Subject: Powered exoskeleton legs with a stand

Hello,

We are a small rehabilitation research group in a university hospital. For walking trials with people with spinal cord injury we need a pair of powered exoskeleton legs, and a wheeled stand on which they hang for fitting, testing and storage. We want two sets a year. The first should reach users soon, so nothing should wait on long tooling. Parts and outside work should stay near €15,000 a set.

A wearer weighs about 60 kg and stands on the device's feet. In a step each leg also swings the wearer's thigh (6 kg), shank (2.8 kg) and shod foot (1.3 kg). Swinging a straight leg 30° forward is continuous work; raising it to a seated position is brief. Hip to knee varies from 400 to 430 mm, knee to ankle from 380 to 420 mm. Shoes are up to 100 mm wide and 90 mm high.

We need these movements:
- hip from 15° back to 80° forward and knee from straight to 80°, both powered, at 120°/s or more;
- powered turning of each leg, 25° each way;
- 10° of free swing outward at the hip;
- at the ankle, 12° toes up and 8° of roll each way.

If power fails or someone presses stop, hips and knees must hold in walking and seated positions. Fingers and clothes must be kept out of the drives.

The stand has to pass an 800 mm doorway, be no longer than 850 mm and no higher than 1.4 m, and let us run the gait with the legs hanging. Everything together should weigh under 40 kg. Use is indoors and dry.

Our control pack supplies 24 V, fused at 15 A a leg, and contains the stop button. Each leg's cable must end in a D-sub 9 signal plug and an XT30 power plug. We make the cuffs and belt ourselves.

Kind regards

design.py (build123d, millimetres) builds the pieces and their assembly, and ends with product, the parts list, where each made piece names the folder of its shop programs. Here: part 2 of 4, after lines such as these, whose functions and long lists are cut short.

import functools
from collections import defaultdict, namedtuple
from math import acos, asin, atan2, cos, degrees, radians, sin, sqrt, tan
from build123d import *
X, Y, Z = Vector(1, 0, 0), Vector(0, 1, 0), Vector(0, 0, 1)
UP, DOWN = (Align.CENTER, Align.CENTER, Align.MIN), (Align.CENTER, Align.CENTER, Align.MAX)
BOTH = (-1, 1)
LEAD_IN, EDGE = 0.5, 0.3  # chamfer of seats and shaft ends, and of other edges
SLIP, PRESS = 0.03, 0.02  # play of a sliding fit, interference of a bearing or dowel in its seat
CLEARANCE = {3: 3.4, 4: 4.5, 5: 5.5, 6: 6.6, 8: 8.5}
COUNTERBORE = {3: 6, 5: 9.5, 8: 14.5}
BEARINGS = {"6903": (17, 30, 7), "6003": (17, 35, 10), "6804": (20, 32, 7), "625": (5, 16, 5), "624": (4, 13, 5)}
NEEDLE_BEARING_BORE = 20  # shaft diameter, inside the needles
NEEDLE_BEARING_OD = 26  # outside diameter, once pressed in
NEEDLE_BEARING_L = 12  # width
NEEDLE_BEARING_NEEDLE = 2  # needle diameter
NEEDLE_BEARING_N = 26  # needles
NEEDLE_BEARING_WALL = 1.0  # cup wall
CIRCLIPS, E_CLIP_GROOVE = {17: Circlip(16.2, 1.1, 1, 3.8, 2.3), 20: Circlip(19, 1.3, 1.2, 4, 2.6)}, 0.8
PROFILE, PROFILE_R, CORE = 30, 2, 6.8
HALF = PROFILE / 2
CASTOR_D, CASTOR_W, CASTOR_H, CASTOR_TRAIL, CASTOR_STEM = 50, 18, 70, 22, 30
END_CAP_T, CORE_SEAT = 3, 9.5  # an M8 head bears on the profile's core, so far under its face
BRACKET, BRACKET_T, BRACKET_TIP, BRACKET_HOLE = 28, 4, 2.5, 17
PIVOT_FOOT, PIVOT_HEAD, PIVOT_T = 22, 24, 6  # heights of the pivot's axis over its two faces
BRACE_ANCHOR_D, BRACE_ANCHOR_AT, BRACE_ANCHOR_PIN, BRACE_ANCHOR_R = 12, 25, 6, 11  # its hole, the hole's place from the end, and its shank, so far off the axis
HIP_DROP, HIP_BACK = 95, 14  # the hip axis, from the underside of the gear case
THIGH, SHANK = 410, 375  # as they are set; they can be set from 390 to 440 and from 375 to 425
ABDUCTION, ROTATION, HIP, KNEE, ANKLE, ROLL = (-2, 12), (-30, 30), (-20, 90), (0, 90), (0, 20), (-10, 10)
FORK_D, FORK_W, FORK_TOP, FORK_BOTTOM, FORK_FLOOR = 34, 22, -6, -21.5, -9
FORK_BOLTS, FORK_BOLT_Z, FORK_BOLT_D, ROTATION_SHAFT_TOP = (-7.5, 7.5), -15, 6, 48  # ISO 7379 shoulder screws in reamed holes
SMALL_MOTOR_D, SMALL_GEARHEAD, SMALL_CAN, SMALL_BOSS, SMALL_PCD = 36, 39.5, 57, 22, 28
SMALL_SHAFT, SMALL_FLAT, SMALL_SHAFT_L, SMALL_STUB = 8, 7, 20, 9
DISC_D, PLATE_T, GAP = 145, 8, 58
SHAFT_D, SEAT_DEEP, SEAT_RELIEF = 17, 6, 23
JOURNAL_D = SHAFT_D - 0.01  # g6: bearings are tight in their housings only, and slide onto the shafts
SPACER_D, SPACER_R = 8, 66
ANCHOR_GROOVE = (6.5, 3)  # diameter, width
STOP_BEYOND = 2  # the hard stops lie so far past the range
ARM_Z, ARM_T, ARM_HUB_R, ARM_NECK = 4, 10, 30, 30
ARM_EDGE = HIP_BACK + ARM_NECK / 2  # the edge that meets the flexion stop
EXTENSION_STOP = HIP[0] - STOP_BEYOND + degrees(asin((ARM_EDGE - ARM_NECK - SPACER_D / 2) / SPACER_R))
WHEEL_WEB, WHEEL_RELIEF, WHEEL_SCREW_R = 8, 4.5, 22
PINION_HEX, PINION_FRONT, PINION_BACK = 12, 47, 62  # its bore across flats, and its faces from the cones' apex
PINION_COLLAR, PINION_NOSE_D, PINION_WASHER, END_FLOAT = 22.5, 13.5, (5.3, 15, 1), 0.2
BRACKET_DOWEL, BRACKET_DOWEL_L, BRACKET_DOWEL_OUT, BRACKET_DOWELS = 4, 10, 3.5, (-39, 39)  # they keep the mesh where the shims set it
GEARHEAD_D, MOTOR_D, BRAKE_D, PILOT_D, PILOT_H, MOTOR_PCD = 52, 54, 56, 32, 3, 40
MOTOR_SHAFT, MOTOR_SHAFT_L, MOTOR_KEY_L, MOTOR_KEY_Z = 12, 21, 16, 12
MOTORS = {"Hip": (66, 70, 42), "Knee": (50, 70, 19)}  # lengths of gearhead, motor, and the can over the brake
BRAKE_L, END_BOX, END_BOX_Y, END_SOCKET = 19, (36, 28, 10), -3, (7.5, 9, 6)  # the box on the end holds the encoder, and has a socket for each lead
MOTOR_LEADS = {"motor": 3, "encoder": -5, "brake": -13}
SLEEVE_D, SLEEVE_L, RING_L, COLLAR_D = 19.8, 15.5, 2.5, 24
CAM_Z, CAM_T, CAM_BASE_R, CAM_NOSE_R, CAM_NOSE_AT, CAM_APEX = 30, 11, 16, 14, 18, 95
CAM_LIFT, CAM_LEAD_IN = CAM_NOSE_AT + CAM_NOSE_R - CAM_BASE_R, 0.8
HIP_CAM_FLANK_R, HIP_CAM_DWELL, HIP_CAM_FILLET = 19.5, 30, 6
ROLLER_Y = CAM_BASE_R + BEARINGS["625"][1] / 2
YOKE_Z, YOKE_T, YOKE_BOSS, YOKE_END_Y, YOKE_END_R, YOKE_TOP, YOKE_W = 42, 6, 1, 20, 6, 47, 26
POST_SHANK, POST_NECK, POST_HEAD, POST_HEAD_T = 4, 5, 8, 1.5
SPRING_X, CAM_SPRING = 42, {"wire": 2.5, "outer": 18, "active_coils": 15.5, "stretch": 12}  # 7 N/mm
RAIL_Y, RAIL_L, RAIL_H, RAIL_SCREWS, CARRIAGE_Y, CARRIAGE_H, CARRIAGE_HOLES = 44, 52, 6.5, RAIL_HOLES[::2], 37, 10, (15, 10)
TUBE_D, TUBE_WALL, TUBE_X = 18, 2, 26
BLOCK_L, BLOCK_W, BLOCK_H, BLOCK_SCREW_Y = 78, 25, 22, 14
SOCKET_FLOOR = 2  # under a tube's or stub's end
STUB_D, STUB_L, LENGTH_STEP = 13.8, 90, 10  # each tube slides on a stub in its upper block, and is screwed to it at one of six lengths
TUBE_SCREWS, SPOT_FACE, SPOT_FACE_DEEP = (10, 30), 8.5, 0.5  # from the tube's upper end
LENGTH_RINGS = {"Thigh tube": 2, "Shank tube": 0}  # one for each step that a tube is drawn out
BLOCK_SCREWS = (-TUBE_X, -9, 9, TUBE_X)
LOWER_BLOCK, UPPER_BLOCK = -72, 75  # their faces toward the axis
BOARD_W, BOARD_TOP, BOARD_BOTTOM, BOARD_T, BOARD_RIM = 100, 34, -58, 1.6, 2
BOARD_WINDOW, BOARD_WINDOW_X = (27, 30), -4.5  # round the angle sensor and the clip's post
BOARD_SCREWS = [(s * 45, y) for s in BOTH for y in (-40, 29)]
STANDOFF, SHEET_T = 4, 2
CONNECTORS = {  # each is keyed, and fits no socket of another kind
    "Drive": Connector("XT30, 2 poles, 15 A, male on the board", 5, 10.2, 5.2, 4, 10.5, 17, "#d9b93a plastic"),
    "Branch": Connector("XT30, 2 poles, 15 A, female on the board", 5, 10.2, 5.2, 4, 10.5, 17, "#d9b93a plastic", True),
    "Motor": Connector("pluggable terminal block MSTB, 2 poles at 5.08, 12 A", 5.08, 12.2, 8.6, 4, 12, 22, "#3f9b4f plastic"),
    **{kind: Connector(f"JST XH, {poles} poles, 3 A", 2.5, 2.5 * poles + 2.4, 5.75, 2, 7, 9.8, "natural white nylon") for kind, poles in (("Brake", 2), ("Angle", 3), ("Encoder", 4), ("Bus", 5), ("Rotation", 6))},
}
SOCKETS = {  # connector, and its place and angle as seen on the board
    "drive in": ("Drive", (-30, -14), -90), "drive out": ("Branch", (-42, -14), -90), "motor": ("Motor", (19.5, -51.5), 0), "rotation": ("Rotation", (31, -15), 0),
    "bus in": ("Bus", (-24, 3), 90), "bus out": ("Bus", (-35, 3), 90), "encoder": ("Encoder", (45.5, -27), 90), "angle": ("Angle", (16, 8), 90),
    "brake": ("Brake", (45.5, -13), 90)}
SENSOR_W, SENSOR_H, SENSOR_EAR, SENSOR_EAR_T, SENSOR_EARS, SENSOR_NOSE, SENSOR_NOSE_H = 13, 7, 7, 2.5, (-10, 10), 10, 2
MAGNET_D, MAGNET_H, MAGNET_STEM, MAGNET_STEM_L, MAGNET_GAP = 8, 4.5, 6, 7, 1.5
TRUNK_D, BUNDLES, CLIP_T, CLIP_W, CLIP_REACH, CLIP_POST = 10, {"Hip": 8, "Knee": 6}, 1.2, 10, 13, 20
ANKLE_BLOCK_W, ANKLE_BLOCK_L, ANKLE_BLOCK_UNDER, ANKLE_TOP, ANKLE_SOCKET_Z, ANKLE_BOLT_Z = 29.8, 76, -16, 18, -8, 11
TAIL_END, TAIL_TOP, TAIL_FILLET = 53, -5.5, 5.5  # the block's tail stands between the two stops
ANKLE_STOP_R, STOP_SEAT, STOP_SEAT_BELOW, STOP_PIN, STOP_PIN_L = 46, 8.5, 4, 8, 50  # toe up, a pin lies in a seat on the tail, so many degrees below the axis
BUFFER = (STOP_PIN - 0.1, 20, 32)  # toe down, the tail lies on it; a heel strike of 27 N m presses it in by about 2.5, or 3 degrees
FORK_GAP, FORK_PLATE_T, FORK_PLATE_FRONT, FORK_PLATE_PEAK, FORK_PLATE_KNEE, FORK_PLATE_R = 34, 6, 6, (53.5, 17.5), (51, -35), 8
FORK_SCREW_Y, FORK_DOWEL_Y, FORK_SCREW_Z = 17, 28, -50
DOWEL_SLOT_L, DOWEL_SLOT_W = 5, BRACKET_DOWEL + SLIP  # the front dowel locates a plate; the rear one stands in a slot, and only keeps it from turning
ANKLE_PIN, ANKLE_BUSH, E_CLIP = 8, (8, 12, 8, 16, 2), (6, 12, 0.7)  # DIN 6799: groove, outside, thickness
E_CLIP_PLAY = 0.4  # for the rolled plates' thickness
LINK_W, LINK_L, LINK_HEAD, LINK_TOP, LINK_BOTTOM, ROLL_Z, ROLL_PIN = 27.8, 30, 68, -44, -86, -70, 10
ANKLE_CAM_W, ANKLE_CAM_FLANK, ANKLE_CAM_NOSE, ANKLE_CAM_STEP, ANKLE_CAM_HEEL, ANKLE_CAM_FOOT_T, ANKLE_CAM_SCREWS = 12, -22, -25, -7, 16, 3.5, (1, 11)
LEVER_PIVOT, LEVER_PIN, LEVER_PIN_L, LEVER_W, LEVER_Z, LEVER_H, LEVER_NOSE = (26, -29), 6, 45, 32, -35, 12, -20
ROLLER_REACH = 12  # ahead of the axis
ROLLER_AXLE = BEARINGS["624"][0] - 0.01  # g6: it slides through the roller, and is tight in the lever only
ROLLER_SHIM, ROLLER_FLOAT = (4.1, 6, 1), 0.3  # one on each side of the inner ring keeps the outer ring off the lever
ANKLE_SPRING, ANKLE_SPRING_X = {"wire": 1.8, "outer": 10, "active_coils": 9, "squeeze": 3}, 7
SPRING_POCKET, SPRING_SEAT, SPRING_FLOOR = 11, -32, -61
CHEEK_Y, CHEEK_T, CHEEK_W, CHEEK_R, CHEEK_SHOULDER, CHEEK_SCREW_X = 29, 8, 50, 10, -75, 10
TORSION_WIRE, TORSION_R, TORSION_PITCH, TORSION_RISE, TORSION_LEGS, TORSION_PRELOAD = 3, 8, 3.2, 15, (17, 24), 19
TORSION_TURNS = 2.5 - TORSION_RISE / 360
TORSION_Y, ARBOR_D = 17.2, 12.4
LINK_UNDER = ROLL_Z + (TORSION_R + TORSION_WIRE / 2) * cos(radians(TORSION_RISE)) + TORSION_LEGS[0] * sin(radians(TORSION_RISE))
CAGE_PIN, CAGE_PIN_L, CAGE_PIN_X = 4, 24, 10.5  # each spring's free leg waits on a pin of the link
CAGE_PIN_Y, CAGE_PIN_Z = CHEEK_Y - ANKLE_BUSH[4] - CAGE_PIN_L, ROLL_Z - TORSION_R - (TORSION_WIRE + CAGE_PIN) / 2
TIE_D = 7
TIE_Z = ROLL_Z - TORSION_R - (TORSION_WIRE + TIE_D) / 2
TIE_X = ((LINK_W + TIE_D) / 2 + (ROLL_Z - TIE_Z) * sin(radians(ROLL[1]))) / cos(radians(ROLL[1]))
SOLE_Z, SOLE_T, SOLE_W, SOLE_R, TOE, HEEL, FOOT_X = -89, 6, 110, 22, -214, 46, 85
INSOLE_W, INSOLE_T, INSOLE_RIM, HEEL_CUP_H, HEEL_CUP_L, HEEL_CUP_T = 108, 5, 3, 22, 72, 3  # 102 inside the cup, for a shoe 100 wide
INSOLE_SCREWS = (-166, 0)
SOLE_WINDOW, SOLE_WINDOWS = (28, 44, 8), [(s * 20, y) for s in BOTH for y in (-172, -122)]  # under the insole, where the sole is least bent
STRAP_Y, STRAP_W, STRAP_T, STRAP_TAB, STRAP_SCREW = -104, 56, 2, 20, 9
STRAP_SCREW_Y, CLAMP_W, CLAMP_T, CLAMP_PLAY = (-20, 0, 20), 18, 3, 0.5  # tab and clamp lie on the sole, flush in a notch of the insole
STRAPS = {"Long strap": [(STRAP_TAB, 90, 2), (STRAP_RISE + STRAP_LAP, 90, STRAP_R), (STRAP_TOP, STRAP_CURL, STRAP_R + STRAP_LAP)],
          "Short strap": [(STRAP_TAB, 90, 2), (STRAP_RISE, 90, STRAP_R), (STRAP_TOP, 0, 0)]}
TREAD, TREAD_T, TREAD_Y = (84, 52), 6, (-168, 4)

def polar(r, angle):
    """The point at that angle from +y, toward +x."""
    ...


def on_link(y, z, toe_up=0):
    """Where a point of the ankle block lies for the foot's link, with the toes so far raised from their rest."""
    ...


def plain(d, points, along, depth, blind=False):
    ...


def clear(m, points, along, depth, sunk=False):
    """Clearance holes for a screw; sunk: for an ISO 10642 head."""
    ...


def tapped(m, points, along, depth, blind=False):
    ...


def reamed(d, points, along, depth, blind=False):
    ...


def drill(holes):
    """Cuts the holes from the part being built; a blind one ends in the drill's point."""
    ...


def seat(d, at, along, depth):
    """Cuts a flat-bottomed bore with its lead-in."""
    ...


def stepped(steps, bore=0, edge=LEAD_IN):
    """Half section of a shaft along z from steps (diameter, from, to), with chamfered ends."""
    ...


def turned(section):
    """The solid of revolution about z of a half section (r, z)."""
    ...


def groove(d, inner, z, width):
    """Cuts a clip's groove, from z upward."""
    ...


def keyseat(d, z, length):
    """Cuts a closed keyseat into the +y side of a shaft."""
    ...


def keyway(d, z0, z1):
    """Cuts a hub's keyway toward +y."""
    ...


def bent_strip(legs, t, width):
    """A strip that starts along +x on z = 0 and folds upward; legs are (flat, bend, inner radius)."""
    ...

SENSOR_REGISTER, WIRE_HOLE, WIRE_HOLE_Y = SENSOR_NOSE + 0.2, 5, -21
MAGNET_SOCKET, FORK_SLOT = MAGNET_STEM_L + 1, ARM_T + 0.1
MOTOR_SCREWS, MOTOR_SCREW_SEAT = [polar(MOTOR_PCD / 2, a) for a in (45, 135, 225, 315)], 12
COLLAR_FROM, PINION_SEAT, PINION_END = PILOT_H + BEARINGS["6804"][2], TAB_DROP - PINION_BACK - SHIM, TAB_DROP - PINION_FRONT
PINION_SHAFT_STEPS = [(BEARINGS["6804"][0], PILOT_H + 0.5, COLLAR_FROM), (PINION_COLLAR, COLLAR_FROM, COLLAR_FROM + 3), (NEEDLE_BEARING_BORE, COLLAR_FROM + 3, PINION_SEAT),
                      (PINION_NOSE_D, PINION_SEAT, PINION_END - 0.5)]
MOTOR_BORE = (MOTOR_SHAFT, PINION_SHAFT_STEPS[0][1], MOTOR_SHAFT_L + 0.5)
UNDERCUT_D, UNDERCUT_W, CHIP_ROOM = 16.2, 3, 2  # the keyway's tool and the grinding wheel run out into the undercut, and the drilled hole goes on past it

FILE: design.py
DRILLED_BORE, DRILLED_END = MOTOR_SHAFT - 0.3, MOTOR_BORE[2] + UNDERCUT_W + CHIP_ROOM
PINION_SHAFT_HOLES = tapped(5, [(0, 0, PINION_SHAFT_STEPS[-1][2])], -Z, 12, blind=True)


def make_pinion_shaft():
    """The motor's keyed shaft plugs into it; the needles run on it, and the pinion is clamped on its hexagon."""
    with BuildPart() as shaft:
        add(turned(stepped(PINION_SHAFT_STEPS)))
        with BuildSketch(Plane.XY.offset(PINION_SEAT)):
            Circle(PINION_NOSE_D)
            RegularPolygon((PINION_HEX - SLIP) / 2, 6, major_radius=False, mode=Mode.SUBTRACT)
        extrude(amount=PINION_END, mode=Mode.SUBTRACT)
        seat(MOTOR_SHAFT, (0, 0, MOTOR_BORE[1]), Z, MOTOR_BORE[2] - MOTOR_BORE[1])
        Cylinder(DRILLED_BORE / 2, DRILLED_END, align=UP, mode=Mode.SUBTRACT)
        with Locations((0, 0, MOTOR_BORE[2])):
            Cylinder(UNDERCUT_D / 2, UNDERCUT_W, align=UP, mode=Mode.SUBTRACT)
        keyway(MOTOR_SHAFT, 0, MOTOR_BORE[2])
        drill(PINION_SHAFT_HOLES)
    return shaft.part


COLLAR_Z = ARM_Z + ARM_T + WHEEL_WEB
JOINT_SHAFT_STEPS = [(JOURNAL_D, -SEAT_DEEP, COLLAR_Z), (COLLAR_D, COLLAR_Z, CAM_Z), (JOURNAL_D, CAM_Z, GAP + SEAT_DEEP - 0.5)]
JOINT_KEYS = [(ARM_Z + 8.5, 16), (CAM_Z + CAM_T / 2, 10)]  # middle, length
JOINT_SHAFT_HOLES = reamed(MAGNET_STEM + SLIP, [(0, 0, -SEAT_DEEP)], Z, MAGNET_SOCKET, blind=True)


def make_joint_shaft():
    with BuildPart() as shaft:
        add(turned(stepped(JOINT_SHAFT_STEPS)))
        for z, length in JOINT_KEYS:
            keyseat(SHAFT_D, z, length)
        drill(JOINT_SHAFT_HOLES)
    return shaft.part


SLEEVE_BORE = SHAFT_D + 0.2


def make_sleeve(length):
    with BuildPart() as sleeve:
        add(turned(stepped([(SLEEVE_D, 0, length)], SLEEVE_BORE, EDGE)))
    return sleeve.part


WHEEL_SCREWS = [polar(WHEEL_SCREW_R, a) for a in (45, 135, 225, 315)]
ARM_BORE = reamed(SHAFT_D, [(0, 0, ARM_T / 2)], -Z, ARM_T) + tapped(5, [(x, y, ARM_T / 2) for x, y in WHEEL_SCREWS], -Z, ARM_T)
HIP_ARM_HOLES = ARM_BORE + reamed(FORK_BOLT_D, [(HIP_BACK + y, HIP_DROP + FORK_BOLT_Z, ARM_T / 2) for y in FORK_BOLTS], -Z, ARM_T)
KNEE_ARM_HOLES = ARM_BORE + tapped(5, [(x, UPPER_BLOCK + BLOCK_SCREW_Y, ARM_T / 2) for x in BLOCK_SCREWS], -Z, ARM_T)


def make_hip_arm():
    """Hangs in the rotation shaft's fork; its two edges meet the stops."""
    with BuildPart() as arm:
        with BuildSketch() as outline:
            Circle(ARM_HUB_R)
            with Locations((HIP_BACK, 0)):
                Rectangle(ARM_NECK, HIP_DROP + FORK_FLOOR - 0.5, align=(Align.CENTER, Align.MIN))
            fillet([v for v in outline.vertices() if 1 < v.Y < ARM_HUB_R + 1], 12)
            fillet(outline.vertices().group_by(Axis.Y)[-1], 1)
        extrude(amount=ARM_T / 2, both=True)
        drill(HIP_ARM_HOLES)
        keyway(SHAFT_D, -ARM_T, ARM_T)
    return arm.part


def make_knee_arm():
    """Screwed to the thigh; its broad neck stops the knee when the leg is straight."""
    back = polar(SPACER_R, EXTENSION_STOP + STOP_BEYOND - KNEE[0])[0] + SPACER_D / 2
    with BuildPart() as arm:
        with BuildSketch() as outline:
            Circle(ARM_HUB_R)
            with Locations((back, 0)):
                Rectangle(ARM_EDGE - back, UPPER_BLOCK + BLOCK_H, align=(Align.MIN, Align.MIN))
            with Locations((0, UPPER_BLOCK + BLOCK_H)):
                Rectangle(BLOCK_L, BLOCK_H - 1, align=(Align.CENTER, Align.MAX))
            fillet([v for v in outline.vertices() if v.Y > 1], 3)
        extrude(amount=ARM_T / 2, both=True)
        drill(KNEE_ARM_HOLES)
        keyway(SHAFT_D, -ARM_T, ARM_T)
    return arm.part


PACKER_HOLES = clear(5, [(x, BLOCK_SCREW_Y, PLATE_T + ARM_Z) for x in BLOCK_SCREWS], -Z, PLATE_T + ARM_Z)


def make_packer():
    """Bridges the inner plate's rim, between the thigh's block and the knee arm."""
    with BuildPart() as packer:
        with BuildSketch():
            with Locations((0, BLOCK_H)):
                RectangleRounded(BLOCK_L, BLOCK_H - 1, 3, align=(Align.CENTER, Align.MAX))
        extrude(amount=PLATE_T + ARM_Z)
        drill(PACKER_HOLES)
    return packer.part


def cam_plate(outline):
    """The lead-in on both faces wedges the roller aside as the shaft goes in."""
    with BuildPart() as cam:
        extrude(outline, CAM_T / 2, both=True)
        chamfer(cam.edges().group_by(Axis.Z)[0] + cam.edges().group_by(Axis.Z)[-1], CAM_LEAD_IN)
        Cylinder(SHAFT_D / 2, CAM_T, mode=Mode.SUBTRACT)
        keyway(SHAFT_D, -CAM_T, CAM_T)
    return cam.part


def make_cam():
    """The knee's: straight flanks rise from the base circle to the nose, so the springs are wound as the knee bends and help to straighten it."""
    lean = degrees(acos((CAM_BASE_R - CAM_NOSE_R) / CAM_NOSE_AT))
    nose = Vector(polar(CAM_NOSE_AT, -CAM_APEX))
    flanks = [[centre + Vector(polar(r, s * lean - CAM_APEX)) for centre, r in ((Vector(), CAM_BASE_R), (nose, CAM_NOSE_R))] for s in BOTH]
    with BuildSketch() as outline:
        with BuildLine():
            for flank in flanks:
                Line(*flank)
            ThreePointArc(flanks[0][0], polar(-CAM_BASE_R, -CAM_APEX), flanks[1][0])
            ThreePointArc(flanks[0][1], polar(CAM_NOSE_AT + CAM_NOSE_R, -CAM_APEX), flanks[1][1])
        make_face()
    return cam_plate(outline.sketch)


def make_hip_cam():
    """It dwells at full lift while the leg is behind the body, and falls from there to full flexion: the springs help to raise the leg, with up to 3.8 N m."""
    top = CAM_BASE_R + CAM_LIFT
    with BuildSketch() as outline:
        with BuildLine():
            CenterArc((0, 0), top, 90, -HIP_CAM_DWELL)
            Polyline((0, top), (0, 0), polar(top, HIP_CAM_DWELL))
        make_face()
        with Locations(*[polar(top - HIP_CAM_FLANK_R, a) for a in (0, HIP_CAM_DWELL)]):
            Circle(HIP_CAM_FLANK_R)
        Circle(CAM_BASE_R)
        fillet([v for v in outline.vertices() if abs(Vector(v).length - CAM_BASE_R) < 0.01], HIP_CAM_FILLET)
    return cam_plate(outline.sketch)


YOKE_SCREWS = [(a * CARRIAGE_HOLES[0] / 2, CARRIAGE_Y + b * CARRIAGE_HOLES[1] / 2) for a in BOTH for b in BOTH]
YOKE_BOSS_D, YOKE_SEAT = 8.4, 2.5
YOKE_HOLES = (clear(3, [(x, y, YOKE_SEAT) for x, y in YOKE_SCREWS], Z, YOKE_T - YOKE_SEAT) + tapped(5, [(0, ROLLER_Y, -YOKE_BOSS)], Z, YOKE_T + YOKE_BOSS)
              + reamed(POST_SHANK, [(s * SPRING_X, YOKE_END_Y, 0) for s in BOTH], Z, YOKE_T))


def make_yoke():
    with BuildPart() as yoke:
        with BuildSketch() as outline:
            with Locations((0, YOKE_END_Y)):
                SlotCenterToCenter(2 * SPRING_X, 2 * YOKE_END_R)
            with Locations((0, YOKE_TOP)):
                Rectangle(YOKE_W, YOKE_TOP - YOKE_END_Y, align=(Align.CENTER, Align.MAX))
            fillet(outline.vertices().group_by(Axis.Y)[-1], 3)
            fillet([v for v in outline.vertices() if abs(abs(v.X) - YOKE_W / 2) + abs(v.Y - YOKE_END_Y - YOKE_END_R) < 0.1], 14)
        extrude(amount=YOKE_T)
        with Locations((0, ROLLER_Y)):
            Cylinder(YOKE_BOSS_D / 2, YOKE_BOSS, align=DOWN)  # bears on the roller's inner ring
        with Locations(*YOKE_SCREWS):
            Cylinder(COUNTERBORE[3] / 2, YOKE_SEAT, align=UP, mode=Mode.SUBTRACT)
        drill(YOKE_HOLES)
    return yoke.part


SPRING_POST_STEPS = [(POST_HEAD, -ANCHOR_GROOVE[1] - POST_HEAD_T, -ANCHOR_GROOVE[1]), (POST_NECK, -ANCHOR_GROOVE[1], 0), (POST_SHANK - SLIP, 0, YOKE_T - 0.5)]


def make_spring_post():
    """Bonded into the yoke; a cam spring's hook lies round its neck."""
    with BuildPart() as post:
        add(turned(stepped(SPRING_POST_STEPS, edge=EDGE)))
    return post.part


def make_coil_spring(spring, length):
    with BuildPart() as coil:
        Cylinder(spring["outer"] / 2, length, align=UP)
        Cylinder(spring["outer"] / 2 - spring["wire"], length, align=UP, mode=Mode.SUBTRACT)
    return coil.part


def make_cam_spring(length):
    wire, r = CAM_SPRING["wire"], (CAM_SPRING["outer"] - CAM_SPRING["wire"]) / 2
    coil = make_coil_spring(CAM_SPRING, length - 4 * r + wire)
    with BuildPart() as spring:
        with BuildLine(Plane.XZ):
            CenterArc((0, r), r, 0, -180)
            Line((-r, r), (-r, 2 * r))
        with BuildSketch(Plane((r, 0, r))):
            Circle(0.49 * wire)
        hook = sweep()
        add(hook.rotate(Axis((0, 0, length / 2), Y), 180))
        with Locations((0, 0, 2 * r - wire / 2)):
            add(coil)
        Cylinder(CAM_SPRING["outer"], length, align=UP, mode=Mode.INTERSECT)  # the fitted length runs to the middle of the hooks' wire
    return spring.part


TUBE_SOCKET = TUBE_D + 0.2  # takes a drawn tube as it comes; epoxy fills the gap
LINK_BLOCK_HOLES = clear(5, [(x, -BLOCK_W / 2, BLOCK_SCREW_Y) for x in BLOCK_SCREWS], Y, BLOCK_W)


def make_link_block():
    """Takes the two tubes of a link, or their stubs; the outer screws go through them, and are put in while the epoxy is wet."""
    with BuildPart() as block:
        with BuildSketch():
            RectangleRounded(BLOCK_L, BLOCK_W, 1)
        extrude(amount=BLOCK_H)
        drill(LINK_BLOCK_HOLES)
        for s in BOTH:
            seat(TUBE_SOCKET, (s * TUBE_X, 0, BLOCK_H), -Z, BLOCK_H - SOCKET_FLOOR)
    return block.part


STUB_HEAD = BLOCK_H - SOCKET_FLOOR
STUB_STEPS = [(TUBE_D, 0, STUB_HEAD), (STUB_D, STUB_HEAD, STUB_HEAD + STUB_L)]
bolt_hole = lambda z: clear(5, [(0, TUBE_D / 2, z)], -Y, TUBE_D)
STUB_HOLES = bolt_hole(BLOCK_SCREW_Y - SOCKET_FLOOR) + tapped(4, [(0, STUB_D / 2, STUB_HEAD + z) for z in range(LENGTH_STEP, STUB_L, LENGTH_STEP)], -Y, STUB_D)


def make_link_stub():
    """Its head is bonded and bolted into a link block; the tube goes over its row of threads."""
    with BuildPart() as stub:
        add(turned(stepped(STUB_STEPS)))
        drill(STUB_HOLES)
    return stub.part


TUBE_TOPS = {name: LOWER_BLOCK - BLOCK_H - rings * LENGTH_STEP for name, rings in LENGTH_RINGS.items()}
THIGH_TUBE, SHANK_TUBE = TUBE_TOPS["Thigh tube"] + THIGH - UPPER_BLOCK - SOCKET_FLOOR, TUBE_TOPS["Shank tube"] + SHANK - ANKLE_SOCKET_Z
TUBES = {"Thigh tube": (THIGH_TUBE, bolt_hole(THIGH_TUBE + SOCKET_FLOOR - BLOCK_SCREW_Y)), "Shank tube": (SHANK_TUBE, bolt_hole(SHANK_TUBE + ANKLE_SOCKET_Z - ANKLE_BOLT_Z))}
STUB_SCREW_HOLES = clear(4, [(0, SPOT_FACE_DEEP - TUBE_D / 2, z) for z in TUBE_SCREWS], Y, 2 * TUBE_WALL)


def make_tube(name):
    """z runs down the leg; the screws at its upper end stand inboard."""
    length, holes = TUBES[name]
    with BuildPart() as tube:
        with BuildSketch():
            Circle(TUBE_D / 2)
            Circle(TUBE_D / 2 - TUBE_WALL, mode=Mode.SUBTRACT)
        extrude(amount=length)
        drill(holes + STUB_SCREW_HOLES + plain(SPOT_FACE, [h.at for h in STUB_SCREW_HOLES], -Y, TUBE_WALL))
    return tube.part


def make_length_ring():
    """A piece of the tube, which covers one step of the bared stub."""
    with BuildPart() as ring:
        with BuildSketch():
            Circle(TUBE_D / 2)
            Circle(TUBE_D / 2 - TUBE_WALL, mode=Mode.SUBTRACT)
        extrude(amount=LENGTH_STEP)
    return ring.part


def make_board_carrier():
    with BuildPart() as carrier:
        with BuildSketch():
            with Locations((0, (BOARD_TOP + BOARD_BOTTOM) / 2)):
                RectangleRounded(BOARD_W + 2 * BOARD_RIM, BOARD_TOP - BOARD_BOTTOM + 2 * BOARD_RIM, 3)
            with Locations(*BOARD_SCREWS, *[(0, y) for y in SENSOR_EARS]):
                Circle(CLEARANCE[3] / 2, mode=Mode.SUBTRACT)
            Circle(SENSOR_REGISTER / 2, mode=Mode.SUBTRACT)
            with Locations((CLIP_REACH, 0)):
                Circle(CLEARANCE[4] / 2, mode=Mode.SUBTRACT)
        extrude(amount=SHEET_T)
    return carrier.part


def make_joint_board():
    with BuildPart() as board:
        with BuildSketch():
            with Locations((0, (BOARD_TOP + BOARD_BOTTOM) / 2)):
                Rectangle(BOARD_W, BOARD_TOP - BOARD_BOTTOM)
            with Locations(*BOARD_SCREWS):
                Circle(1.6, mode=Mode.SUBTRACT)
            with Locations((BOARD_WINDOW_X, 0)):
                RectangleRounded(*BOARD_WINDOW, 2, mode=Mode.SUBTRACT)
            with Locations(SOCKETS["drive in"][1], SOCKETS["drive out"][1]), GridLocations(0, CONNECTORS["Drive"].pitch, 1, 2):
                Circle(0.9, mode=Mode.SUBTRACT)  # for the XT30 sockets' pins
        extrude(amount=BOARD_T)
    return board.part


# ================================================================ made pieces: ankle and foot

SEAT_PLAY = (STOP_SEAT - STOP_PIN) / 2
STOP_SEATED = Vector(polar(ANKLE_STOP_R, 90 + STOP_SEAT_BELOW))
STOP_SEAT_AT = STOP_SEATED + Vector(polar(SEAT_PLAY, STOP_SEAT_BELOW))
BUFFER_Z = ANKLE_BLOCK_UNDER - BUFFER[1] / 2
STOP_PINS = [on_link(STOP_SEATED.X, STOP_SEATED.Y, ANKLE[1]), on_link(ANKLE_STOP_R, BUFFER_Z)]  # the toe-up stop, and the buffer's pin
ANKLE_BOLTS = [(ANKLE_BLOCK_W / 2, s * TUBE_X, ANKLE_BOLT_Z) for s in BOTH]
ANKLE_AXIS_HOLES = reamed(ANKLE_PIN, [(ANKLE_BLOCK_W / 2, 0, 0)], -X, ANKLE_BLOCK_W) + plain(STOP_SEAT, [(ANKLE_BLOCK_W / 2, STOP_SEAT_AT.X, STOP_SEAT_AT.Y)], -X, ANKLE_BLOCK_W)
ANKLE_BLOCK_HOLES = (clear(5, ANKLE_BOLTS, -X, ANKLE_BLOCK_W / 2, sunk=True) + tapped(5, [(-x, y, z) for x, y, z in ANKLE_BOLTS], X, ANKLE_BLOCK_W / 2)
                     + tapped(3, [(0, y, ANKLE_BLOCK_UNDER) for y in ANKLE_CAM_SCREWS], Z, 7.5, blind=True))

def make_ankle_block():
    """Ends the shank. A wearer of 60 kg who leans on the toe-up stop presses the pin into its seat with 2.2 kN."""
    front, back = -ANKLE_BLOCK_L / 2, ANKLE_BLOCK_L / 2
    with BuildPart() as block:
        with BuildSketch(Plane.YZ) as side:
            Polygon((front, ANKLE_BLOCK_UNDER), (TAIL_END, ANKLE_BLOCK_UNDER), (TAIL_END, TAIL_TOP), (back, TAIL_TOP), (back, ANKLE_TOP), (front, ANKLE_TOP), align=None)
            outer = [v for v in side.vertices() if (v.X, v.Y) != (back, TAIL_TOP)]
            fillet([v for v in side.vertices() if v not in outer], TAIL_FILLET)
            fillet(outer, 1)
        extrude(amount=ANKLE_BLOCK_W / 2, both=True)
        drill(ANKLE_AXIS_HOLES + ANKLE_BLOCK_HOLES)
        for s in BOTH:
            seat(TUBE_SOCKET, (0, s * TUBE_X, ANKLE_TOP), -Z, ANKLE_TOP - ANKLE_SOCKET_Z)
    return block.part


FORK_SCREWS, FORK_DOWELS = ([(s * y, FORK_SCREW_Z) for s in BOTH] for y in (FORK_SCREW_Y, FORK_DOWEL_Y))
ANKLE_PLATE_HOLES = [hole for d, spots in ((ANKLE_BUSH[1], [(0, 0)]), (LEVER_PIN - PRESS, [LEVER_PIVOT]), (STOP_PIN - PRESS, STOP_PINS), (BRACKET_DOWEL + SLIP, FORK_DOWELS[:1]))
                     for hole in reamed(d, [(y, z, FORK_PLATE_T / 2) for y, z in spots], -Z, FORK_PLATE_T)]
FORK_SCREW_HOLES = clear(5, [(y, z, FORK_PLATE_T / 2) for y, z in FORK_SCREWS], -Z, FORK_PLATE_T)


def make_ankle_plate():
    """x to the back, y up. Two of them stand on the link, and carry the bushes, the stop pins and the lever's pin."""
    with BuildPart() as plate:
        with BuildSketch() as outline:
            Polygon((-LINK_HEAD / 2, LINK_UNDER), (LINK_HEAD / 2, LINK_UNDER), FORK_PLATE_KNEE, FORK_PLATE_PEAK, (-LINK_HEAD / 2, FORK_PLATE_FRONT), align=None)
            corners = outline.vertices().sort_by(Axis.X)
            fillet(corners[:3], 2)
            fillet(corners[3:], FORK_PLATE_R)
            with Locations(FORK_DOWELS[1]):
                SlotOverall(DOWEL_SLOT_L, DOWEL_SLOT_W, mode=Mode.SUBTRACT)
        extrude(amount=FORK_PLATE_T / 2, both=True)
        drill(ANKLE_PLATE_HOLES + FORK_SCREW_HOLES)
    return plate.part


FORK_DOWEL_DEEP = BRACKET_DOWEL_L / 2
SPRING_POCKETS = plain(SPRING_POCKET, [(s * ANKLE_SPRING_X, 0, LINK_TOP) for s in BOTH], -Z, LINK_TOP - SPRING_FLOOR)
ANKLE_LINK_HOLES = (reamed(ROLL_PIN, [(0, -LINK_L / 2, ROLL_Z)], Y, LINK_L)
                    + [h for end in BOTH for h in reamed(CAGE_PIN - PRESS, [(-end * CAGE_PIN_X, end * LINK_L / 2, CAGE_PIN_Z)], -end * Y, LINK_L / 2 - CAGE_PIN_Y, blind=True)]
                    + tapped(5, [(FORK_GAP / 2, y, z) for y, z in FORK_SCREWS], -X, FORK_GAP)
                    + [h for s in BOTH for h in reamed(BRACKET_DOWEL - PRESS, [(s * FORK_GAP / 2, y, z) for y, z in FORK_DOWELS], -s * X, FORK_DOWEL_DEEP, blind=True)])


def make_ankle_link():
    """The cross between the two ankle axes. The lever's springs stand in it, and the torsion springs bear under its head."""
    with BuildPart() as link:
        with Locations((0, 0, LINK_TOP)):
            Box(FORK_GAP, LINK_HEAD, LINK_TOP - LINK_UNDER, align=DOWN)
            Box(LINK_W, LINK_L, LINK_TOP - LINK_BOTTOM, align=DOWN)
        drill(SPRING_POCKETS + ANKLE_LINK_HOLES)
    return link.part


ANKLE_CAM_FOOT = ANKLE_BLOCK_UNDER - ANKLE_CAM_FOOT_T
ANKLE_CAM_HOLES = clear(3, [(0, y, ANKLE_CAM_FOOT) for y in ANKLE_CAM_SCREWS], Z, ANKLE_CAM_FOOT_T, sunk=True)


def make_ankle_cam():
    """Screwed under the block; its straight flank presses the roller down as the toes rise."""
    root = (ANKLE_CAM_STEP + ANKLE_CAM_FOOT - ANKLE_CAM_FLANK, ANKLE_CAM_FOOT)
    with BuildPart() as cam:
        with BuildSketch(Plane.YZ) as side:
            Polygon((ANKLE_CAM_NOSE, ANKLE_CAM_FLANK), (ANKLE_CAM_STEP, ANKLE_CAM_FLANK), root, (ANKLE_CAM_HEEL, ANKLE_CAM_FOOT), (ANKLE_CAM_HEEL, ANKLE_BLOCK_UNDER), (ANKLE_CAM_NOSE, ANKLE_BLOCK_UNDER), align=None)
            fillet([v for v in side.vertices() if (v.X, v.Y) == root], 3.5)
        extrude(amount=ANKLE_CAM_W / 2, both=True)
        drill(ANKLE_CAM_HOLES)
    return cam.part


ANKLE_ROLLER = on_link(-ROLLER_REACH, ANKLE_CAM_FLANK - BEARINGS["624"][1] / 2)
LEVER_HOLES = reamed(LEVER_PIN + SLIP, [(LEVER_W / 2, *LEVER_PIVOT)], -X, LEVER_W) + reamed(ROLLER_AXLE - PRESS, [(LEVER_W / 2, *ANKLE_ROLLER)], -X, LEVER_W)
LEVER_SLOT = (BEARINGS["624"][2] + 2 * ROLLER_SHIM[2] + ROLLER_FLOAT, -6.5)  # width, and the y of its round end


def make_ankle_lever():
    with BuildPart() as lever:
        with BuildSketch(Plane.YZ) as outline:
            with Locations((LEVER_NOSE, LEVER_Z)):
                Rectangle(LEVER_PIVOT[0] + LEVER_H / 2 - LEVER_NOSE, LEVER_H, align=(Align.MIN, Align.MIN))
            fillet(outline.vertices(), 3)
        extrude(amount=LEVER_W / 2, both=True)
        with BuildSketch(Plane.XY.offset(LEVER_Z)) as slot:
            with Locations((0, LEVER_SLOT[1] - LEVER_W / 2)):
                SlotOverall(LEVER_W, LEVER_SLOT[0], rotation=90)
        extrude(slot.sketch, LEVER_H, mode=Mode.SUBTRACT)
        with Locations(*[(s * ANKLE_SPRING_X, 0, SPRING_SEAT) for s in BOTH]):
            Cylinder(SPRING_POCKET / 2, LEVER_H, align=DOWN, mode=Mode.SUBTRACT)
        drill(LEVER_HOLES)
    return lever.part


ARBOR_END = CHEEK_Y - ANKLE_BUSH[4] - 0.1
ANKLE_PINS = {  # half the span over the bushes, and the steps from the middle outward: diameter and half length
    "Flexion pin": (FORK_GAP / 2 + FORK_PLATE_T, [(ANKLE_PIN + 0.03, ANKLE_BLOCK_W / 2)]),
    "Roll pin": (CHEEK_Y + CHEEK_T, [(ROLL_PIN + 0.03, LINK_L / 2), (ROLL_PIN - SLIP, ARBOR_END)])}  # it takes the ankle's moment from the link out to the cheeks


def ankle_pin_steps(name):
    span, steps = ANKLE_PINS[name]
    (d, grip), *outer = steps = [*steps, (ANKLE_PIN - SLIP, span + 3)]
    half = [(d, start, end) for (_, start), (d, end) in zip(steps, outer)]
    return [*[(d, -end, -start) for d, start, end in half[::-1]], (d, -grip, grip), *half]


def ankle_pin_grooves(name):
    face = ANKLE_PINS[name][0] + E_CLIP_PLAY
    return face, -face - E_CLIP_GROOVE


def make_ankle_pin(name):
    with BuildPart() as pin:
        add(turned(stepped(ankle_pin_steps(name))))
        for z in ankle_pin_grooves(name):
            groove(ANKLE_PIN, E_CLIP[0], z, E_CLIP_GROOVE)
    return pin.part


ARBOR_BORE, ARBOR_STEPS = ROLL_PIN + 0.1, [(ARBOR_D, 0, ARBOR_END - LINK_L / 2)]


def make_spring_arbor():
    with BuildPart() as arbor:
        add(turned(stepped(ARBOR_STEPS, ARBOR_BORE, EDGE)))
    return arbor.part


def torsion_path():
    """From the tip of the leg under the link's head, round the coil, to the tip of the leg on the tie rod. z is the coil's axis, y up."""
    start = Vector(polar(TORSION_R, -TORSION_RISE))
    end = Vector(0, -TORSION_R, TORSION_PITCH * TORSION_TURNS)
    return start + Vector(polar(TORSION_LEGS[0], 90 - TORSION_RISE)), start, end, end + X * TORSION_LEGS[1]


def make_torsion_spring():
    tip, start, end, foot = torsion_path()
    with BuildPart() as spring:
        with BuildLine() as path:
            Line(tip, start)
            add(Helix(TORSION_PITCH, end.Z, TORSION_R, mode=Mode.PRIVATE).rotate(Axis.Z, 90 + TORSION_RISE))
            Line(end, foot)
        with BuildSketch(Plane(tip, z_dir=start - tip)):
            Circle(TORSION_WIRE / 2)
        sweep(path=path.wire(), is_frenet=True)
    return spring.part


CHEEK_HOLES = (reamed(ANKLE_BUSH[1], [(0, ROLL_Z, CHEEK_T / 2)], -Z, CHEEK_T) + clear(4, [(s * TIE_X, TIE_Z, CHEEK_T / 2) for s in BOTH], -Z, CHEEK_T)
               + tapped(4, [(s * CHEEK_SCREW_X, SOLE_Z, 0) for s in BOTH], Y, 11.5, blind=True))


def make_foot_cheek():
    """x across, y up."""
    side = [(CHEEK_W / 2, SOLE_Z), (CHEEK_W / 2, CHEEK_SHOULDER), (CHEEK_R * 0.7, ROLL_Z + CHEEK_R)]
    with BuildPart() as cheek:
        with BuildSketch() as outline:
            Polygon(*side, *[(-x, y) for x, y in side[::-1]], align=None)
            fillet([v for v in outline.vertices() if v.Y > SOLE_Z + 1], 4)
        extrude(amount=CHEEK_T / 2, both=True)
        drill(CHEEK_HOLES)
    return cheek.part


TIE_HOLES = tapped(4, [(0, 0, -CHEEK_Y)], Z, 10, blind=True) + tapped(4, [(0, 0, CHEEK_Y)], -Z, 10, blind=True)


def make_tie_rod():
    with BuildPart() as rod:
        add(turned(stepped([(TIE_D, -CHEEK_Y, CHEEK_Y)], edge=EDGE)))
        drill(TIE_HOLES)
    return rod.part


CHEEK_SCREWS = [(a * CHEEK_SCREW_X, b * (CHEEK_Y + CHEEK_T / 2)) for a in BOTH for b in BOTH]
STRAP_SCREWS = [(s * (SOLE_W / 2 - STRAP_TAB + STRAP_SCREW), STRAP_Y + y) for s in BOTH for y in STRAP_SCREW_Y]
SOLE_HOLES = (clear(4, [(x, y, SOLE_T / 2) for x, y in CHEEK_SCREWS], -Z, SOLE_T)
              + tapped(3, [(x - FOOT_X, y, SOLE_T / 2) for x, y in STRAP_SCREWS], -Z, SOLE_T) + tapped(4, [(-FOOT_X, y, SOLE_T / 2) for y in INSOLE_SCREWS], -Z, SOLE_T))


def make_sole():
    """The left sole, with the wing that carries the ankle; turned over, it is the right one."""
    inner, outer, wing, reach = -FOOT_X - SOLE_W / 2, -FOOT_X + SOLE_W / 2, CHEEK_W / 2 + 1, CHEEK_Y + CHEEK_T + 9
    with BuildPart() as sole:
        with BuildSketch() as outline:
            Polygon((inner, TOE), (outer, TOE), (outer, -reach), (wing, -reach), (wing, HEEL), (inner, HEEL), align=None)
            fillet([v for v in outline.vertices() if v.Y < TOE + 1 or v.X < inner + 1], SOLE_R)
            fillet([v for v in outline.vertices() if v.Y > -reach - 1 and v.X > outer - 1], 8)
            with Locations(*[(x - FOOT_X, y) for x, y in SOLE_WINDOWS]):
                RectangleRounded(*SOLE_WINDOW, mode=Mode.SUBTRACT)
        extrude(amount=SOLE_T / 2, both=True)
        drill(SOLE_HOLES)
    return sole.part


def make_insole():
    """A round-toed plate with the heel cup on it."""
    back = HEEL - INSOLE_RIM
    with BuildPart() as insole:
        with BuildSketch() as plan:
            with Locations((0, (TOE + HEEL) / 2)):
                SlotOverall(HEEL - TOE - 2 * INSOLE_RIM, INSOLE_W, rotation=90)
        extrude(amount=HEEL_CUP_H)
        with BuildSketch(Plane.XY.offset(INSOLE_T)):
            offset(plan.sketch, -HEEL_CUP_T)
        extrude(amount=HEEL_CUP_H, mode=Mode.SUBTRACT)
        with BuildSketch(Plane.YZ) as side:
            Polygon((TOE, INSOLE_T), (back - HEEL_CUP_L, INSOLE_T), (back - HEEL_CUP_L * 0.7, HEEL_CUP_H * 0.7), (back - HEEL_CUP_L * 0.15, HEEL_CUP_H + 1), (TOE, HEEL_CUP_H + 1), align=None)
            fillet(side.vertices().sort_by(Axis.X)[-2], 30)
        extrude(amount=INSOLE_W, both=True, mode=Mode.SUBTRACT)
        with Locations(*[(s * SOLE_W / 2, STRAP_Y) for s in BOTH]):
            Box(2 * (STRAP_TAB + CLAMP_PLAY), STRAP_W + 2 * CLAMP_PLAY, INSOLE_T, align=UP, mode=Mode.SUBTRACT)
        drill(clear(4, [(0, y, INSOLE_T) for y in INSOLE_SCREWS], -Z, INSOLE_T, sunk=True))
    return insole.part


STRAP_HOLES = clear(3, [(STRAP_SCREW, y, 0) for y in STRAP_SCREW_Y], Z, STRAP_T)


def make_strap(name):
    """Its tab is clamped on top of the sole."""
    with BuildPart() as strap:
        add(bent_strip(STRAPS[name], STRAP_T, STRAP_W))
        drill(STRAP_HOLES)
    return strap.part


CLAMP_HOLES = clear(3, [(0, y, CLAMP_T) for y in STRAP_SCREW_Y], -Z, CLAMP_T, sunk=True)


def make_strap_clamp():
    with BuildPart() as clamp:
        with BuildSketch():
            RectangleRounded(CLAMP_W, STRAP_W, 2)
        extrude(amount=CLAMP_T)
        drill(CLAMP_HOLES)
    return clamp.part


def make_tread():
    with BuildPart() as tread:
        with BuildSketch():
            RectangleRounded(*TREAD, 14)
        extrude(amount=TREAD_T)
    return tread.part


# ================================================================ bought pieces

HEADS = {  # diameter, height, key
    "ISO4762": {3: (5.5, 3, 2.5), 4: (7, 4, 3), 5: (8.5, 5, 4), 6: (10, 6, 5), 8: (13, 8, 6)},
    "ISO7380": {3: (5.7, 1.65, 2), 4: (7.6, 2.2, 2.5), 5: (9.5, 2.75, 3), 6: (10.5, 3.3, 4), 8: (14, 4.4, 5)},
    "ISO10642": {3: (6.72, 1.86, 2), 4: (8.96, 2.48, 2.5), 5: (11.2, 3.1, 3)},
    "ISO4026": {5: (5, 0, 2.5)},
}
SCREW_KINDS = {"Cap screw": "ISO4762", "Button screw": "ISO7380", "Countersunk screw": "ISO10642", "Set screw": "ISO4026"}
NUTS = {3: (5.5, 2.4), 5: (8, 4.7), 8: (13, 6.8), 10: (16, 8.4)}  # ISO 4032: across flats, height


def make_screw(standard, m, length):
    head, high, key = HEADS[standard][m]
    shank = [(0, -length), (0.39 * m, -length), (m / 2, 0.11 * m - length)]
    top = {"ISO4762": [(m / 2, 0), (head / 2, 0), (head / 2, 0.9 * high), (0.45 * head, high), (0, high)],
           "ISO7380": [(m / 2, 0), (head / 2, 0), (head / 2, 0.15 * high), (0.43 * head, 0.55 * high), (0.3 * head, 0.9 * high), (0.22 * head, high), (0, high)],
           "ISO10642": [(m / 2, -high), (head / 2, 0), (0, 0)], "ISO4026": [(m / 2, 0), (0, 0)]}[standard]
    with BuildPart() as screw:
        add(turned(shank + top))
        with BuildSketch(Plane.XY.offset(top[-1][1])):
            RegularPolygon(key / 2, 6, major_radius=False)
        extrude(amount=-0.4 * m, mode=Mode.SUBTRACT)
    return screw.part


SHOULDER_SCREW_D = 6  # shoulder diameter, h8
SHOULDER_SCREW_L = 20  # shoulder length, +0.25 / 0
SHOULDER_SCREW_M = 5  # thread, major diameter
SHOULDER_SCREW_PITCH = 0.8  # thread pitch
SHOULDER_SCREW_B = 9.5  # thread length below the shoulder, neck included
SHOULDER_SCREW_NECK = 3.86  # neck diameter between thread and shoulder
SHOULDER_SCREW_NECKW = 2.4  # neck length, without thread
SHOULDER_SCREW_RELIEF = 2  # grinding relief under the head, where the shoulder doesn't guide
SHOULDER_SCREW_HEAD = 10  # head diameter
SHOULDER_SCREW_K = 4.5  # head height
SHOULDER_SCREW_HEX = 3  # hexagon socket, across flats
SHOULDER_SCREW_SOCKET = 2.4  # socket depth


def make_shoulder_screw_screw():
    down = (Align.CENTER, Align.CENTER, Align.MAX)
    with BuildPart() as screw:
        with Locations((0, 0, SHOULDER_SCREW_L + SHOULDER_SCREW_K)):
            Cylinder(SHOULDER_SCREW_HEAD / 2, SHOULDER_SCREW_K, align=down)
        chamfer(screw.edges().group_by(Axis.Z)[-1], 0.04 * SHOULDER_SCREW_HEAD)
        with BuildSketch(Plane.XY.offset(SHOULDER_SCREW_L + SHOULDER_SCREW_K)):
            RegularPolygon(SHOULDER_SCREW_HEX / 2, 6, major_radius=False)
        extrude(amount=-SHOULDER_SCREW_SOCKET, mode=Mode.SUBTRACT)
        with Locations((0, 0, SHOULDER_SCREW_L)):
            Cylinder(0.47 * SHOULDER_SCREW_D, SHOULDER_SCREW_RELIEF, align=down)
        with Locations((0, 0, SHOULDER_SCREW_L - SHOULDER_SCREW_RELIEF)):
            Cylinder(SHOULDER_SCREW_D / 2, SHOULDER_SCREW_L - SHOULDER_SCREW_RELIEF, align=down)  # the ground shoulder
        chamfer(screw.edges().group_by(Axis.Z)[0], 0.03 * SHOULDER_SCREW_D)
        Cylinder(SHOULDER_SCREW_NECK / 2, SHOULDER_SCREW_NECKW, align=down)
        with Locations((0, 0, -SHOULDER_SCREW_NECKW)):
            Cylinder(SHOULDER_SCREW_M / 2, SHOULDER_SCREW_B - SHOULDER_SCREW_NECKW, align=down)  # the thread, at its major diameter
        chamfer(screw.edges().group_by(Axis.Z)[0], 0.6 * SHOULDER_SCREW_PITCH)
    return screw.part


def make_nut(m):
    with BuildPart() as nut:
        with BuildSketch():
            RegularPolygon(NUTS[m][0] / 2, 6, major_radius=False)
            Circle(m / 2, mode=Mode.SUBTRACT)
        extrude(amount=NUTS[m][1])
    return nut.part


def make_ring(bore, outside, length):
    """Washers, spacer sleeves and bands."""
    return turned([(bore / 2, 0), (outside / 2, 0), (outside / 2, length), (bore / 2, length)])


def make_bearing_ring(size, outer):
    bore, outside, width = BEARINGS[size]
    split = bore + 0.32 * (outside - bore)
    return make_ring(split + 0.6, outside, width) if outer else make_ring(bore, split, width)


def make_needle_bearing_cup():
    with BuildPart() as cup:
        Cylinder(NEEDLE_BEARING_OD / 2, NEEDLE_BEARING_L)
        fillet(cup.edges().filter_by(GeomType.CIRCLE), 0.8 * NEEDLE_BEARING_WALL)  # drawn and rolled over
        Cylinder(NEEDLE_BEARING_OD / 2 - NEEDLE_BEARING_WALL, NEEDLE_BEARING_L - 2 * NEEDLE_BEARING_WALL, mode=Mode.SUBTRACT)
        Cylinder(NEEDLE_BEARING_BORE / 2 + 0.2 * NEEDLE_BEARING_NEEDLE, NEEDLE_BEARING_L, mode=Mode.SUBTRACT)  # the lips keep the cage in
    return Pos(0, 0, NEEDLE_BEARING_L / 2) * cup.part


def make_needle_bearing_needles():
    middle, room = (NEEDLE_BEARING_BORE + NEEDLE_BEARING_NEEDLE) / 2, NEEDLE_BEARING_L - 2 * NEEDLE_BEARING_WALL
    with BuildPart() as needles:
        Cylinder(middle + 0.25 * NEEDLE_BEARING_NEEDLE, room - 0.2)  # the cage
        Cylinder(middle - 0.2 * NEEDLE_BEARING_NEEDLE, room, mode=Mode.SUBTRACT)
        with PolarLocations(middle, NEEDLE_BEARING_N):
            Cylinder(NEEDLE_BEARING_NEEDLE / 2 - 0.01, room - 0.4 * NEEDLE_BEARING_NEEDLE - 0.6)
    return Pos(0, 0, NEEDLE_BEARING_L / 2) * needles.part


def make_flanged_bush(bore, outside, length, flange, t, mouth=EDGE):
    return turned([(bore / 2, t - length), (outside / 2 - 0.3, t - length), (outside / 2, t - length + 0.4), (outside / 2, 0), (flange / 2, 0), (flange / 2, t), (bore / 2 + mouth, t), (bore / 2, t - mouth)])


def make_dowel(d, length):
    return turned(stepped([(d, 0, length)], edge=0.1 * d))


def make_key(width, length, edge=0.3):
    with BuildPart(mode=Mode.PRIVATE) as key:
        with BuildSketch():
            SlotOverall(length, width)
        extrude(amount=width)
        if edge:
            chamfer(key.edges().group_by(Axis.Z)[0] + key.edges().group_by(Axis.Z)[-1], edge)
    return key.part


def make_circlip(d):
    inner, lug, back = CIRCLIPS[d].groove / 2, CIRCLIPS[d].lug, CIRCLIPS[d].back
    with BuildPart() as ring:
        with BuildSketch():
            with Locations((0, 0.2 * back)):
                Circle(inner + 0.8 * back)
            with Locations((0, -0.6 * inner)):
                Rectangle(10.1, inner + lug, align=(Align.CENTER, Align.MAX))
            Circle(inner + lug, mode=Mode.INTERSECT)
            Circle(inner, mode=Mode.SUBTRACT)
            Rectangle(3.3, inner + 2 * lug, align=(Align.CENTER, Align.MAX), mode=Mode.SUBTRACT)
            with Locations(*[(s * 3.35, -sqrt((inner + lug - 1.7) ** 2 - 3.35**2)) for s in BOTH]):
                Circle(0.85, mode=Mode.SUBTRACT)  # for the pliers
        extrude(amount=CIRCLIPS[d].thick)
    return ring.part


def make_e_clip():
    with BuildPart() as clip:
        with BuildSketch():
            Circle(E_CLIP[1] / 2)
            Circle(E_CLIP[0] / 2, mode=Mode.SUBTRACT)
            Rectangle(E_CLIP[1], 0.87 * E_CLIP[0], align=(Align.MIN, Align.CENTER), mode=Mode.SUBTRACT)
        extrude(amount=E_CLIP[2])
    return clip.part


def make_hammer_nut():
    """Its shoulders lie on z = 0; the slot runs along x."""
    with BuildPart() as nut:
        with BuildSketch(Plane.YZ):
            Polygon((-8, 0), (-8, -2.4), (-6.2, -4.2), (6.2, -4.2), (8, -2.4), (8, 0), (3.9, 0), (3.9, 1.6), (-3.9, 1.6), (-3.9, 0), align=None)
        extrude(amount=3.9, both=True)
        Cylinder(3, 10, mode=Mode.SUBTRACT)
    return nut.part


def make_angle_bracket():
    """Die-cast, with a web on each side; its backs lie on z = 0 and x = 0."""
    with BuildPart() as bracket:
        with BuildSketch(Plane.XZ):
            Polygon((0, 0), (BRACKET, 0), (BRACKET, BRACKET_TIP), (BRACKET_TIP, BRACKET), (0, BRACKET), align=None)
        extrude(amount=BRACKET / 2, both=True)
        with Locations((BRACKET_T, 0, BRACKET_T)):
            Box(BRACKET, BRACKET - 6, BRACKET, align=(Align.MIN, Align.CENTER, Align.MIN), mode=Mode.SUBTRACT)
        drill(clear(6, [(BRACKET_HOLE, 0, 0)], Z, BRACKET_T) + clear(6, [(0, 0, BRACKET_HOLE)], X, BRACKET_T))
    return bracket.part


def make_end_cap():
    with BuildPart() as cap:
        with BuildSketch():
            RectangleRounded(PROFILE, PROFILE, PROFILE_R)
        extrude(amount=END_CAP_T)
        chamfer(cap.edges().group_by(Axis.Z)[-1], 0.6)
        Cylinder(CORE / 2 + 0.04, 7, align=DOWN)  # over its ribs
    return cap.part


def make_pivot_half(height, r, tongue):
    """One half of the brace's pivot: a foot with two ears, or a head with the tongue between them."""
    between = PROFILE - 2 * PIVOT_T
    with BuildPart() as half:
        with BuildSketch(Plane.YZ):
            Rectangle(2 * r, height, align=(Align.CENTER, Align.MIN))
            with Locations((0, height)):
                Circle(r)
                Circle(CLEARANCE[8] / 2, mode=Mode.SUBTRACT)
        extrude(amount=between / 2 - 0.1 if tongue else HALF, both=True)
        if not tongue:
            Box(between, PROFILE, 2 * height, align=UP, mode=Mode.SUBTRACT)
        Box(PROFILE, PROFILE, PIVOT_T if tongue else BRACKET_T, align=UP)
        if tongue:
            with Locations((0, 0, PIVOT_T)):
                Cylinder(6.75, 2 * height, align=UP, mode=Mode.SUBTRACT)
            drill(plain(BRACE_ANCHOR_PIN + 0.1, [(0, s * BRACE_ANCHOR_R, 0) for s in BOTH], Z, PIVOT_T - 1))
        drill(clear(8 if tongue else 6, [(0, 0, 0)], Z, PIVOT_T))
    return half.part


def make_brace_anchor():
    """Its barrel stands in the profile's hole; its shank lies along the slot, toward +x, and keeps the pivot head from twisting."""
    with BuildPart() as anchor:
        with Locations((0, 0, HALF - BRACE_ANCHOR_R)):
            Cylinder(BRACE_ANCHOR_D / 2 - 0.05, 6.5, align=DOWN)
        with Locations(Plane.YZ):
            Cylinder(BRACE_ANCHOR_PIN / 2, BRACE_ANCHOR_AT + PIVOT_T - 1.5, align=UP)
    return anchor.part


CASTOR_AXLE = Vector(CASTOR_TRAIL, 0, CASTOR_D / 2 - CASTOR_H)


def make_castor_head():
    return turned([(0, -8.4), (8.5, -8.4), (8.5, -6.4), (6, -6.4), (6, -4), (18, -4), (18, -1.5), (16.5, 0), (5, 0), (5, CASTOR_STEM - 1), (4, CASTOR_STEM), (0, CASTOR_STEM)])


def make_castor_fork():
    with BuildPart() as fork:
        with BuildSketch(Plane.XY.offset(-4.2)):
            Circle(18)
            Circle(6.1, mode=Mode.SUBTRACT)
        extrude(amount=-2)
        with BuildSketch(Plane.XZ.offset(11), Plane.XZ.offset(-13)):
            Polygon((-12, -4.2), (-12, -7), (CASTOR_TRAIL - 6, CASTOR_AXLE.Z - 5), (CASTOR_TRAIL + 7.7, CASTOR_AXLE.Z), (CASTOR_TRAIL + 5, -14), (12, -4.2), align=None)
            with Locations((CASTOR_TRAIL, CASTOR_AXLE.Z)):
                Circle(7.8)
        extrude(amount=2)
        with BuildSketch(Plane.XZ):  # the brake pedal, released
            Polygon((CASTOR_TRAIL - 2, -17), (CASTOR_TRAIL + 14, -19.5), (CASTOR_TRAIL + 30, -20.5), (CASTOR_TRAIL + 30, -18.5), (CASTOR_TRAIL + 14, -17.5), (CASTOR_TRAIL - 2, -15), align=None)
        extrude(amount=11, both=True)
        with Locations(Plane(CASTOR_AXLE, z_dir=Y)):
            add(turned([(0, -15), (5, -15), (5, -12), (3, -12), (3, 12), (5, 12), (5, 15), (0, 15)]))
    return fork.part


def make_castor_wheel():
    with BuildPart() as wheel:
        with Locations(Plane(CASTOR_AXLE, z_dir=Y)):
            add(turned([(3.1, -10.8), (7, -10.8), (9, -7), (16, -8), (16, 8), (9, 7), (7, 10.8), (3.1, 10.8)]))
    return wheel.part


def make_castor_tyre():
    with BuildPart() as tyre:
        with Locations(Plane(CASTOR_AXLE, z_dir=Y)):
            Cylinder(CASTOR_D / 2, CASTOR_W)
            fillet(tyre.edges().filter_by(GeomType.CIRCLE), 4)
            Cylinder(16, CASTOR_W, mode=Mode.SUBTRACT)
    return tyre.part


def make_gearmotor(kind):
    gearhead, motor, can = MOTORS[kind]
    end = -gearhead - motor - can
    with BuildPart() as case:
        add(turned([(0, end), (BRAKE_D / 2 - 2, end), (BRAKE_D / 2, end + 2), (BRAKE_D / 2, end + can), (MOTOR_D / 2, end + can), (MOTOR_D / 2, -gearhead),
                    (GEARHEAD_D / 2, -gearhead), (GEARHEAD_D / 2, 0), (PILOT_D / 2, 0), (PILOT_D / 2, PILOT_H), (13, PILOT_H), (13, 1),
                    (MOTOR_SHAFT / 2 + 0.1, 1), (MOTOR_SHAFT / 2 + 0.1, -4.95), (8.1, -4.95), (8.1, -7.05), (0, -7.05)]))
        for d, z in ((GEARHEAD_D, -12), (MOTOR_D, end + can), (BRAKE_D, end + 6), *[(BRAKE_D, end + BRAKE_L)] * (can > BRAKE_L)):
            groove(d, d - 1, z, 0.6)  # joints of the gearhead's flange, the can, its lid and the brake in it
        with BuildSketch(Plane.XY.offset(end)):
            with Locations((0, END_BOX_Y)):
                RectangleRounded(*END_BOX[:2], 4)
        extrude(amount=-END_BOX[2])
        with Locations(*[(x, END_BOX_Y + END_BOX[1] / 2, end) for x in MOTOR_LEADS.values()]):
            Box(*END_SOCKET, align=(Align.CENTER, Align.MIN, Align.MAX))
        with Locations(*MOTOR_SCREWS):
            Cylinder(2.5, 9.4, align=DOWN, mode=Mode.SUBTRACT)
    return case.part


def make_motor_shaft():
    with BuildPart() as shaft:
        add(turned(stepped([(16, -7, -5), (MOTOR_SHAFT - 0.02, -5, MOTOR_SHAFT_L)], edge=0.4)))
        keyseat(MOTOR_SHAFT, MOTOR_KEY_Z, MOTOR_KEY_L)
    return shaft.part


def make_small_shaft():
    with BuildPart() as shaft:
        add(turned(stepped([(SMALL_SHAFT, -7, SMALL_SHAFT_L)], edge=0.4)))
        with Locations((SMALL_FLAT, 0, SMALL_SHAFT_L)):
            Box(SMALL_SHAFT, SMALL_SHAFT, 15, align=DOWN, mode=Mode.SUBTRACT)
    return shaft.part


def make_small_gearhead():
    with BuildPart() as box:
        Cylinder(SMALL_MOTOR_D / 2, SMALL_GEARHEAD, align=DOWN)
        chamfer(box.edges().filter_by(GeomType.CIRCLE), 0.4)
        for z in (-8, 2 - SMALL_GEARHEAD):
            groove(SMALL_MOTOR_D, SMALL_MOTOR_D - 0.8, z, 0.5)  # joints of front cover, ring gear and motor flange
        Cylinder(SMALL_BOSS / 2, 2.5, align=UP)
        with PolarLocations(SMALL_PCD / 2, 4, 45):
            Cylinder(1.5, 14, mode=Mode.SUBTRACT)
        Cylinder(SMALL_SHAFT / 2 + 0.1, 14, mode=Mode.SUBTRACT)
    return box.part


def make_small_motor():
    end, d = -SMALL_GEARHEAD - SMALL_CAN, SMALL_MOTOR_D - 0.2
    with BuildPart() as motor:
        with Locations((0, 0, end)):
            Cylinder(d / 2, SMALL_CAN, align=UP)
            fillet(motor.edges().group_by(Axis.Z)[0], 0.03 * d)
            Cylinder(0.16 * d, 2, align=DOWN)  # rear bearing
            Cylinder(1.6, SMALL_STUB, align=DOWN)  # the rotor's free end
        with Locations((0, 0, end + 0.45 * SMALL_CAN)):
            Cylinder(d / 2 + 0.08, 0.6 * SMALL_CAN)  # flux ring
        with Locations(*[(s * 0.33 * d, 0, end - 2.5) for s in BOTH]):
            Box(0.5, 0.09 * d, 7)  # terminals
    return motor.part
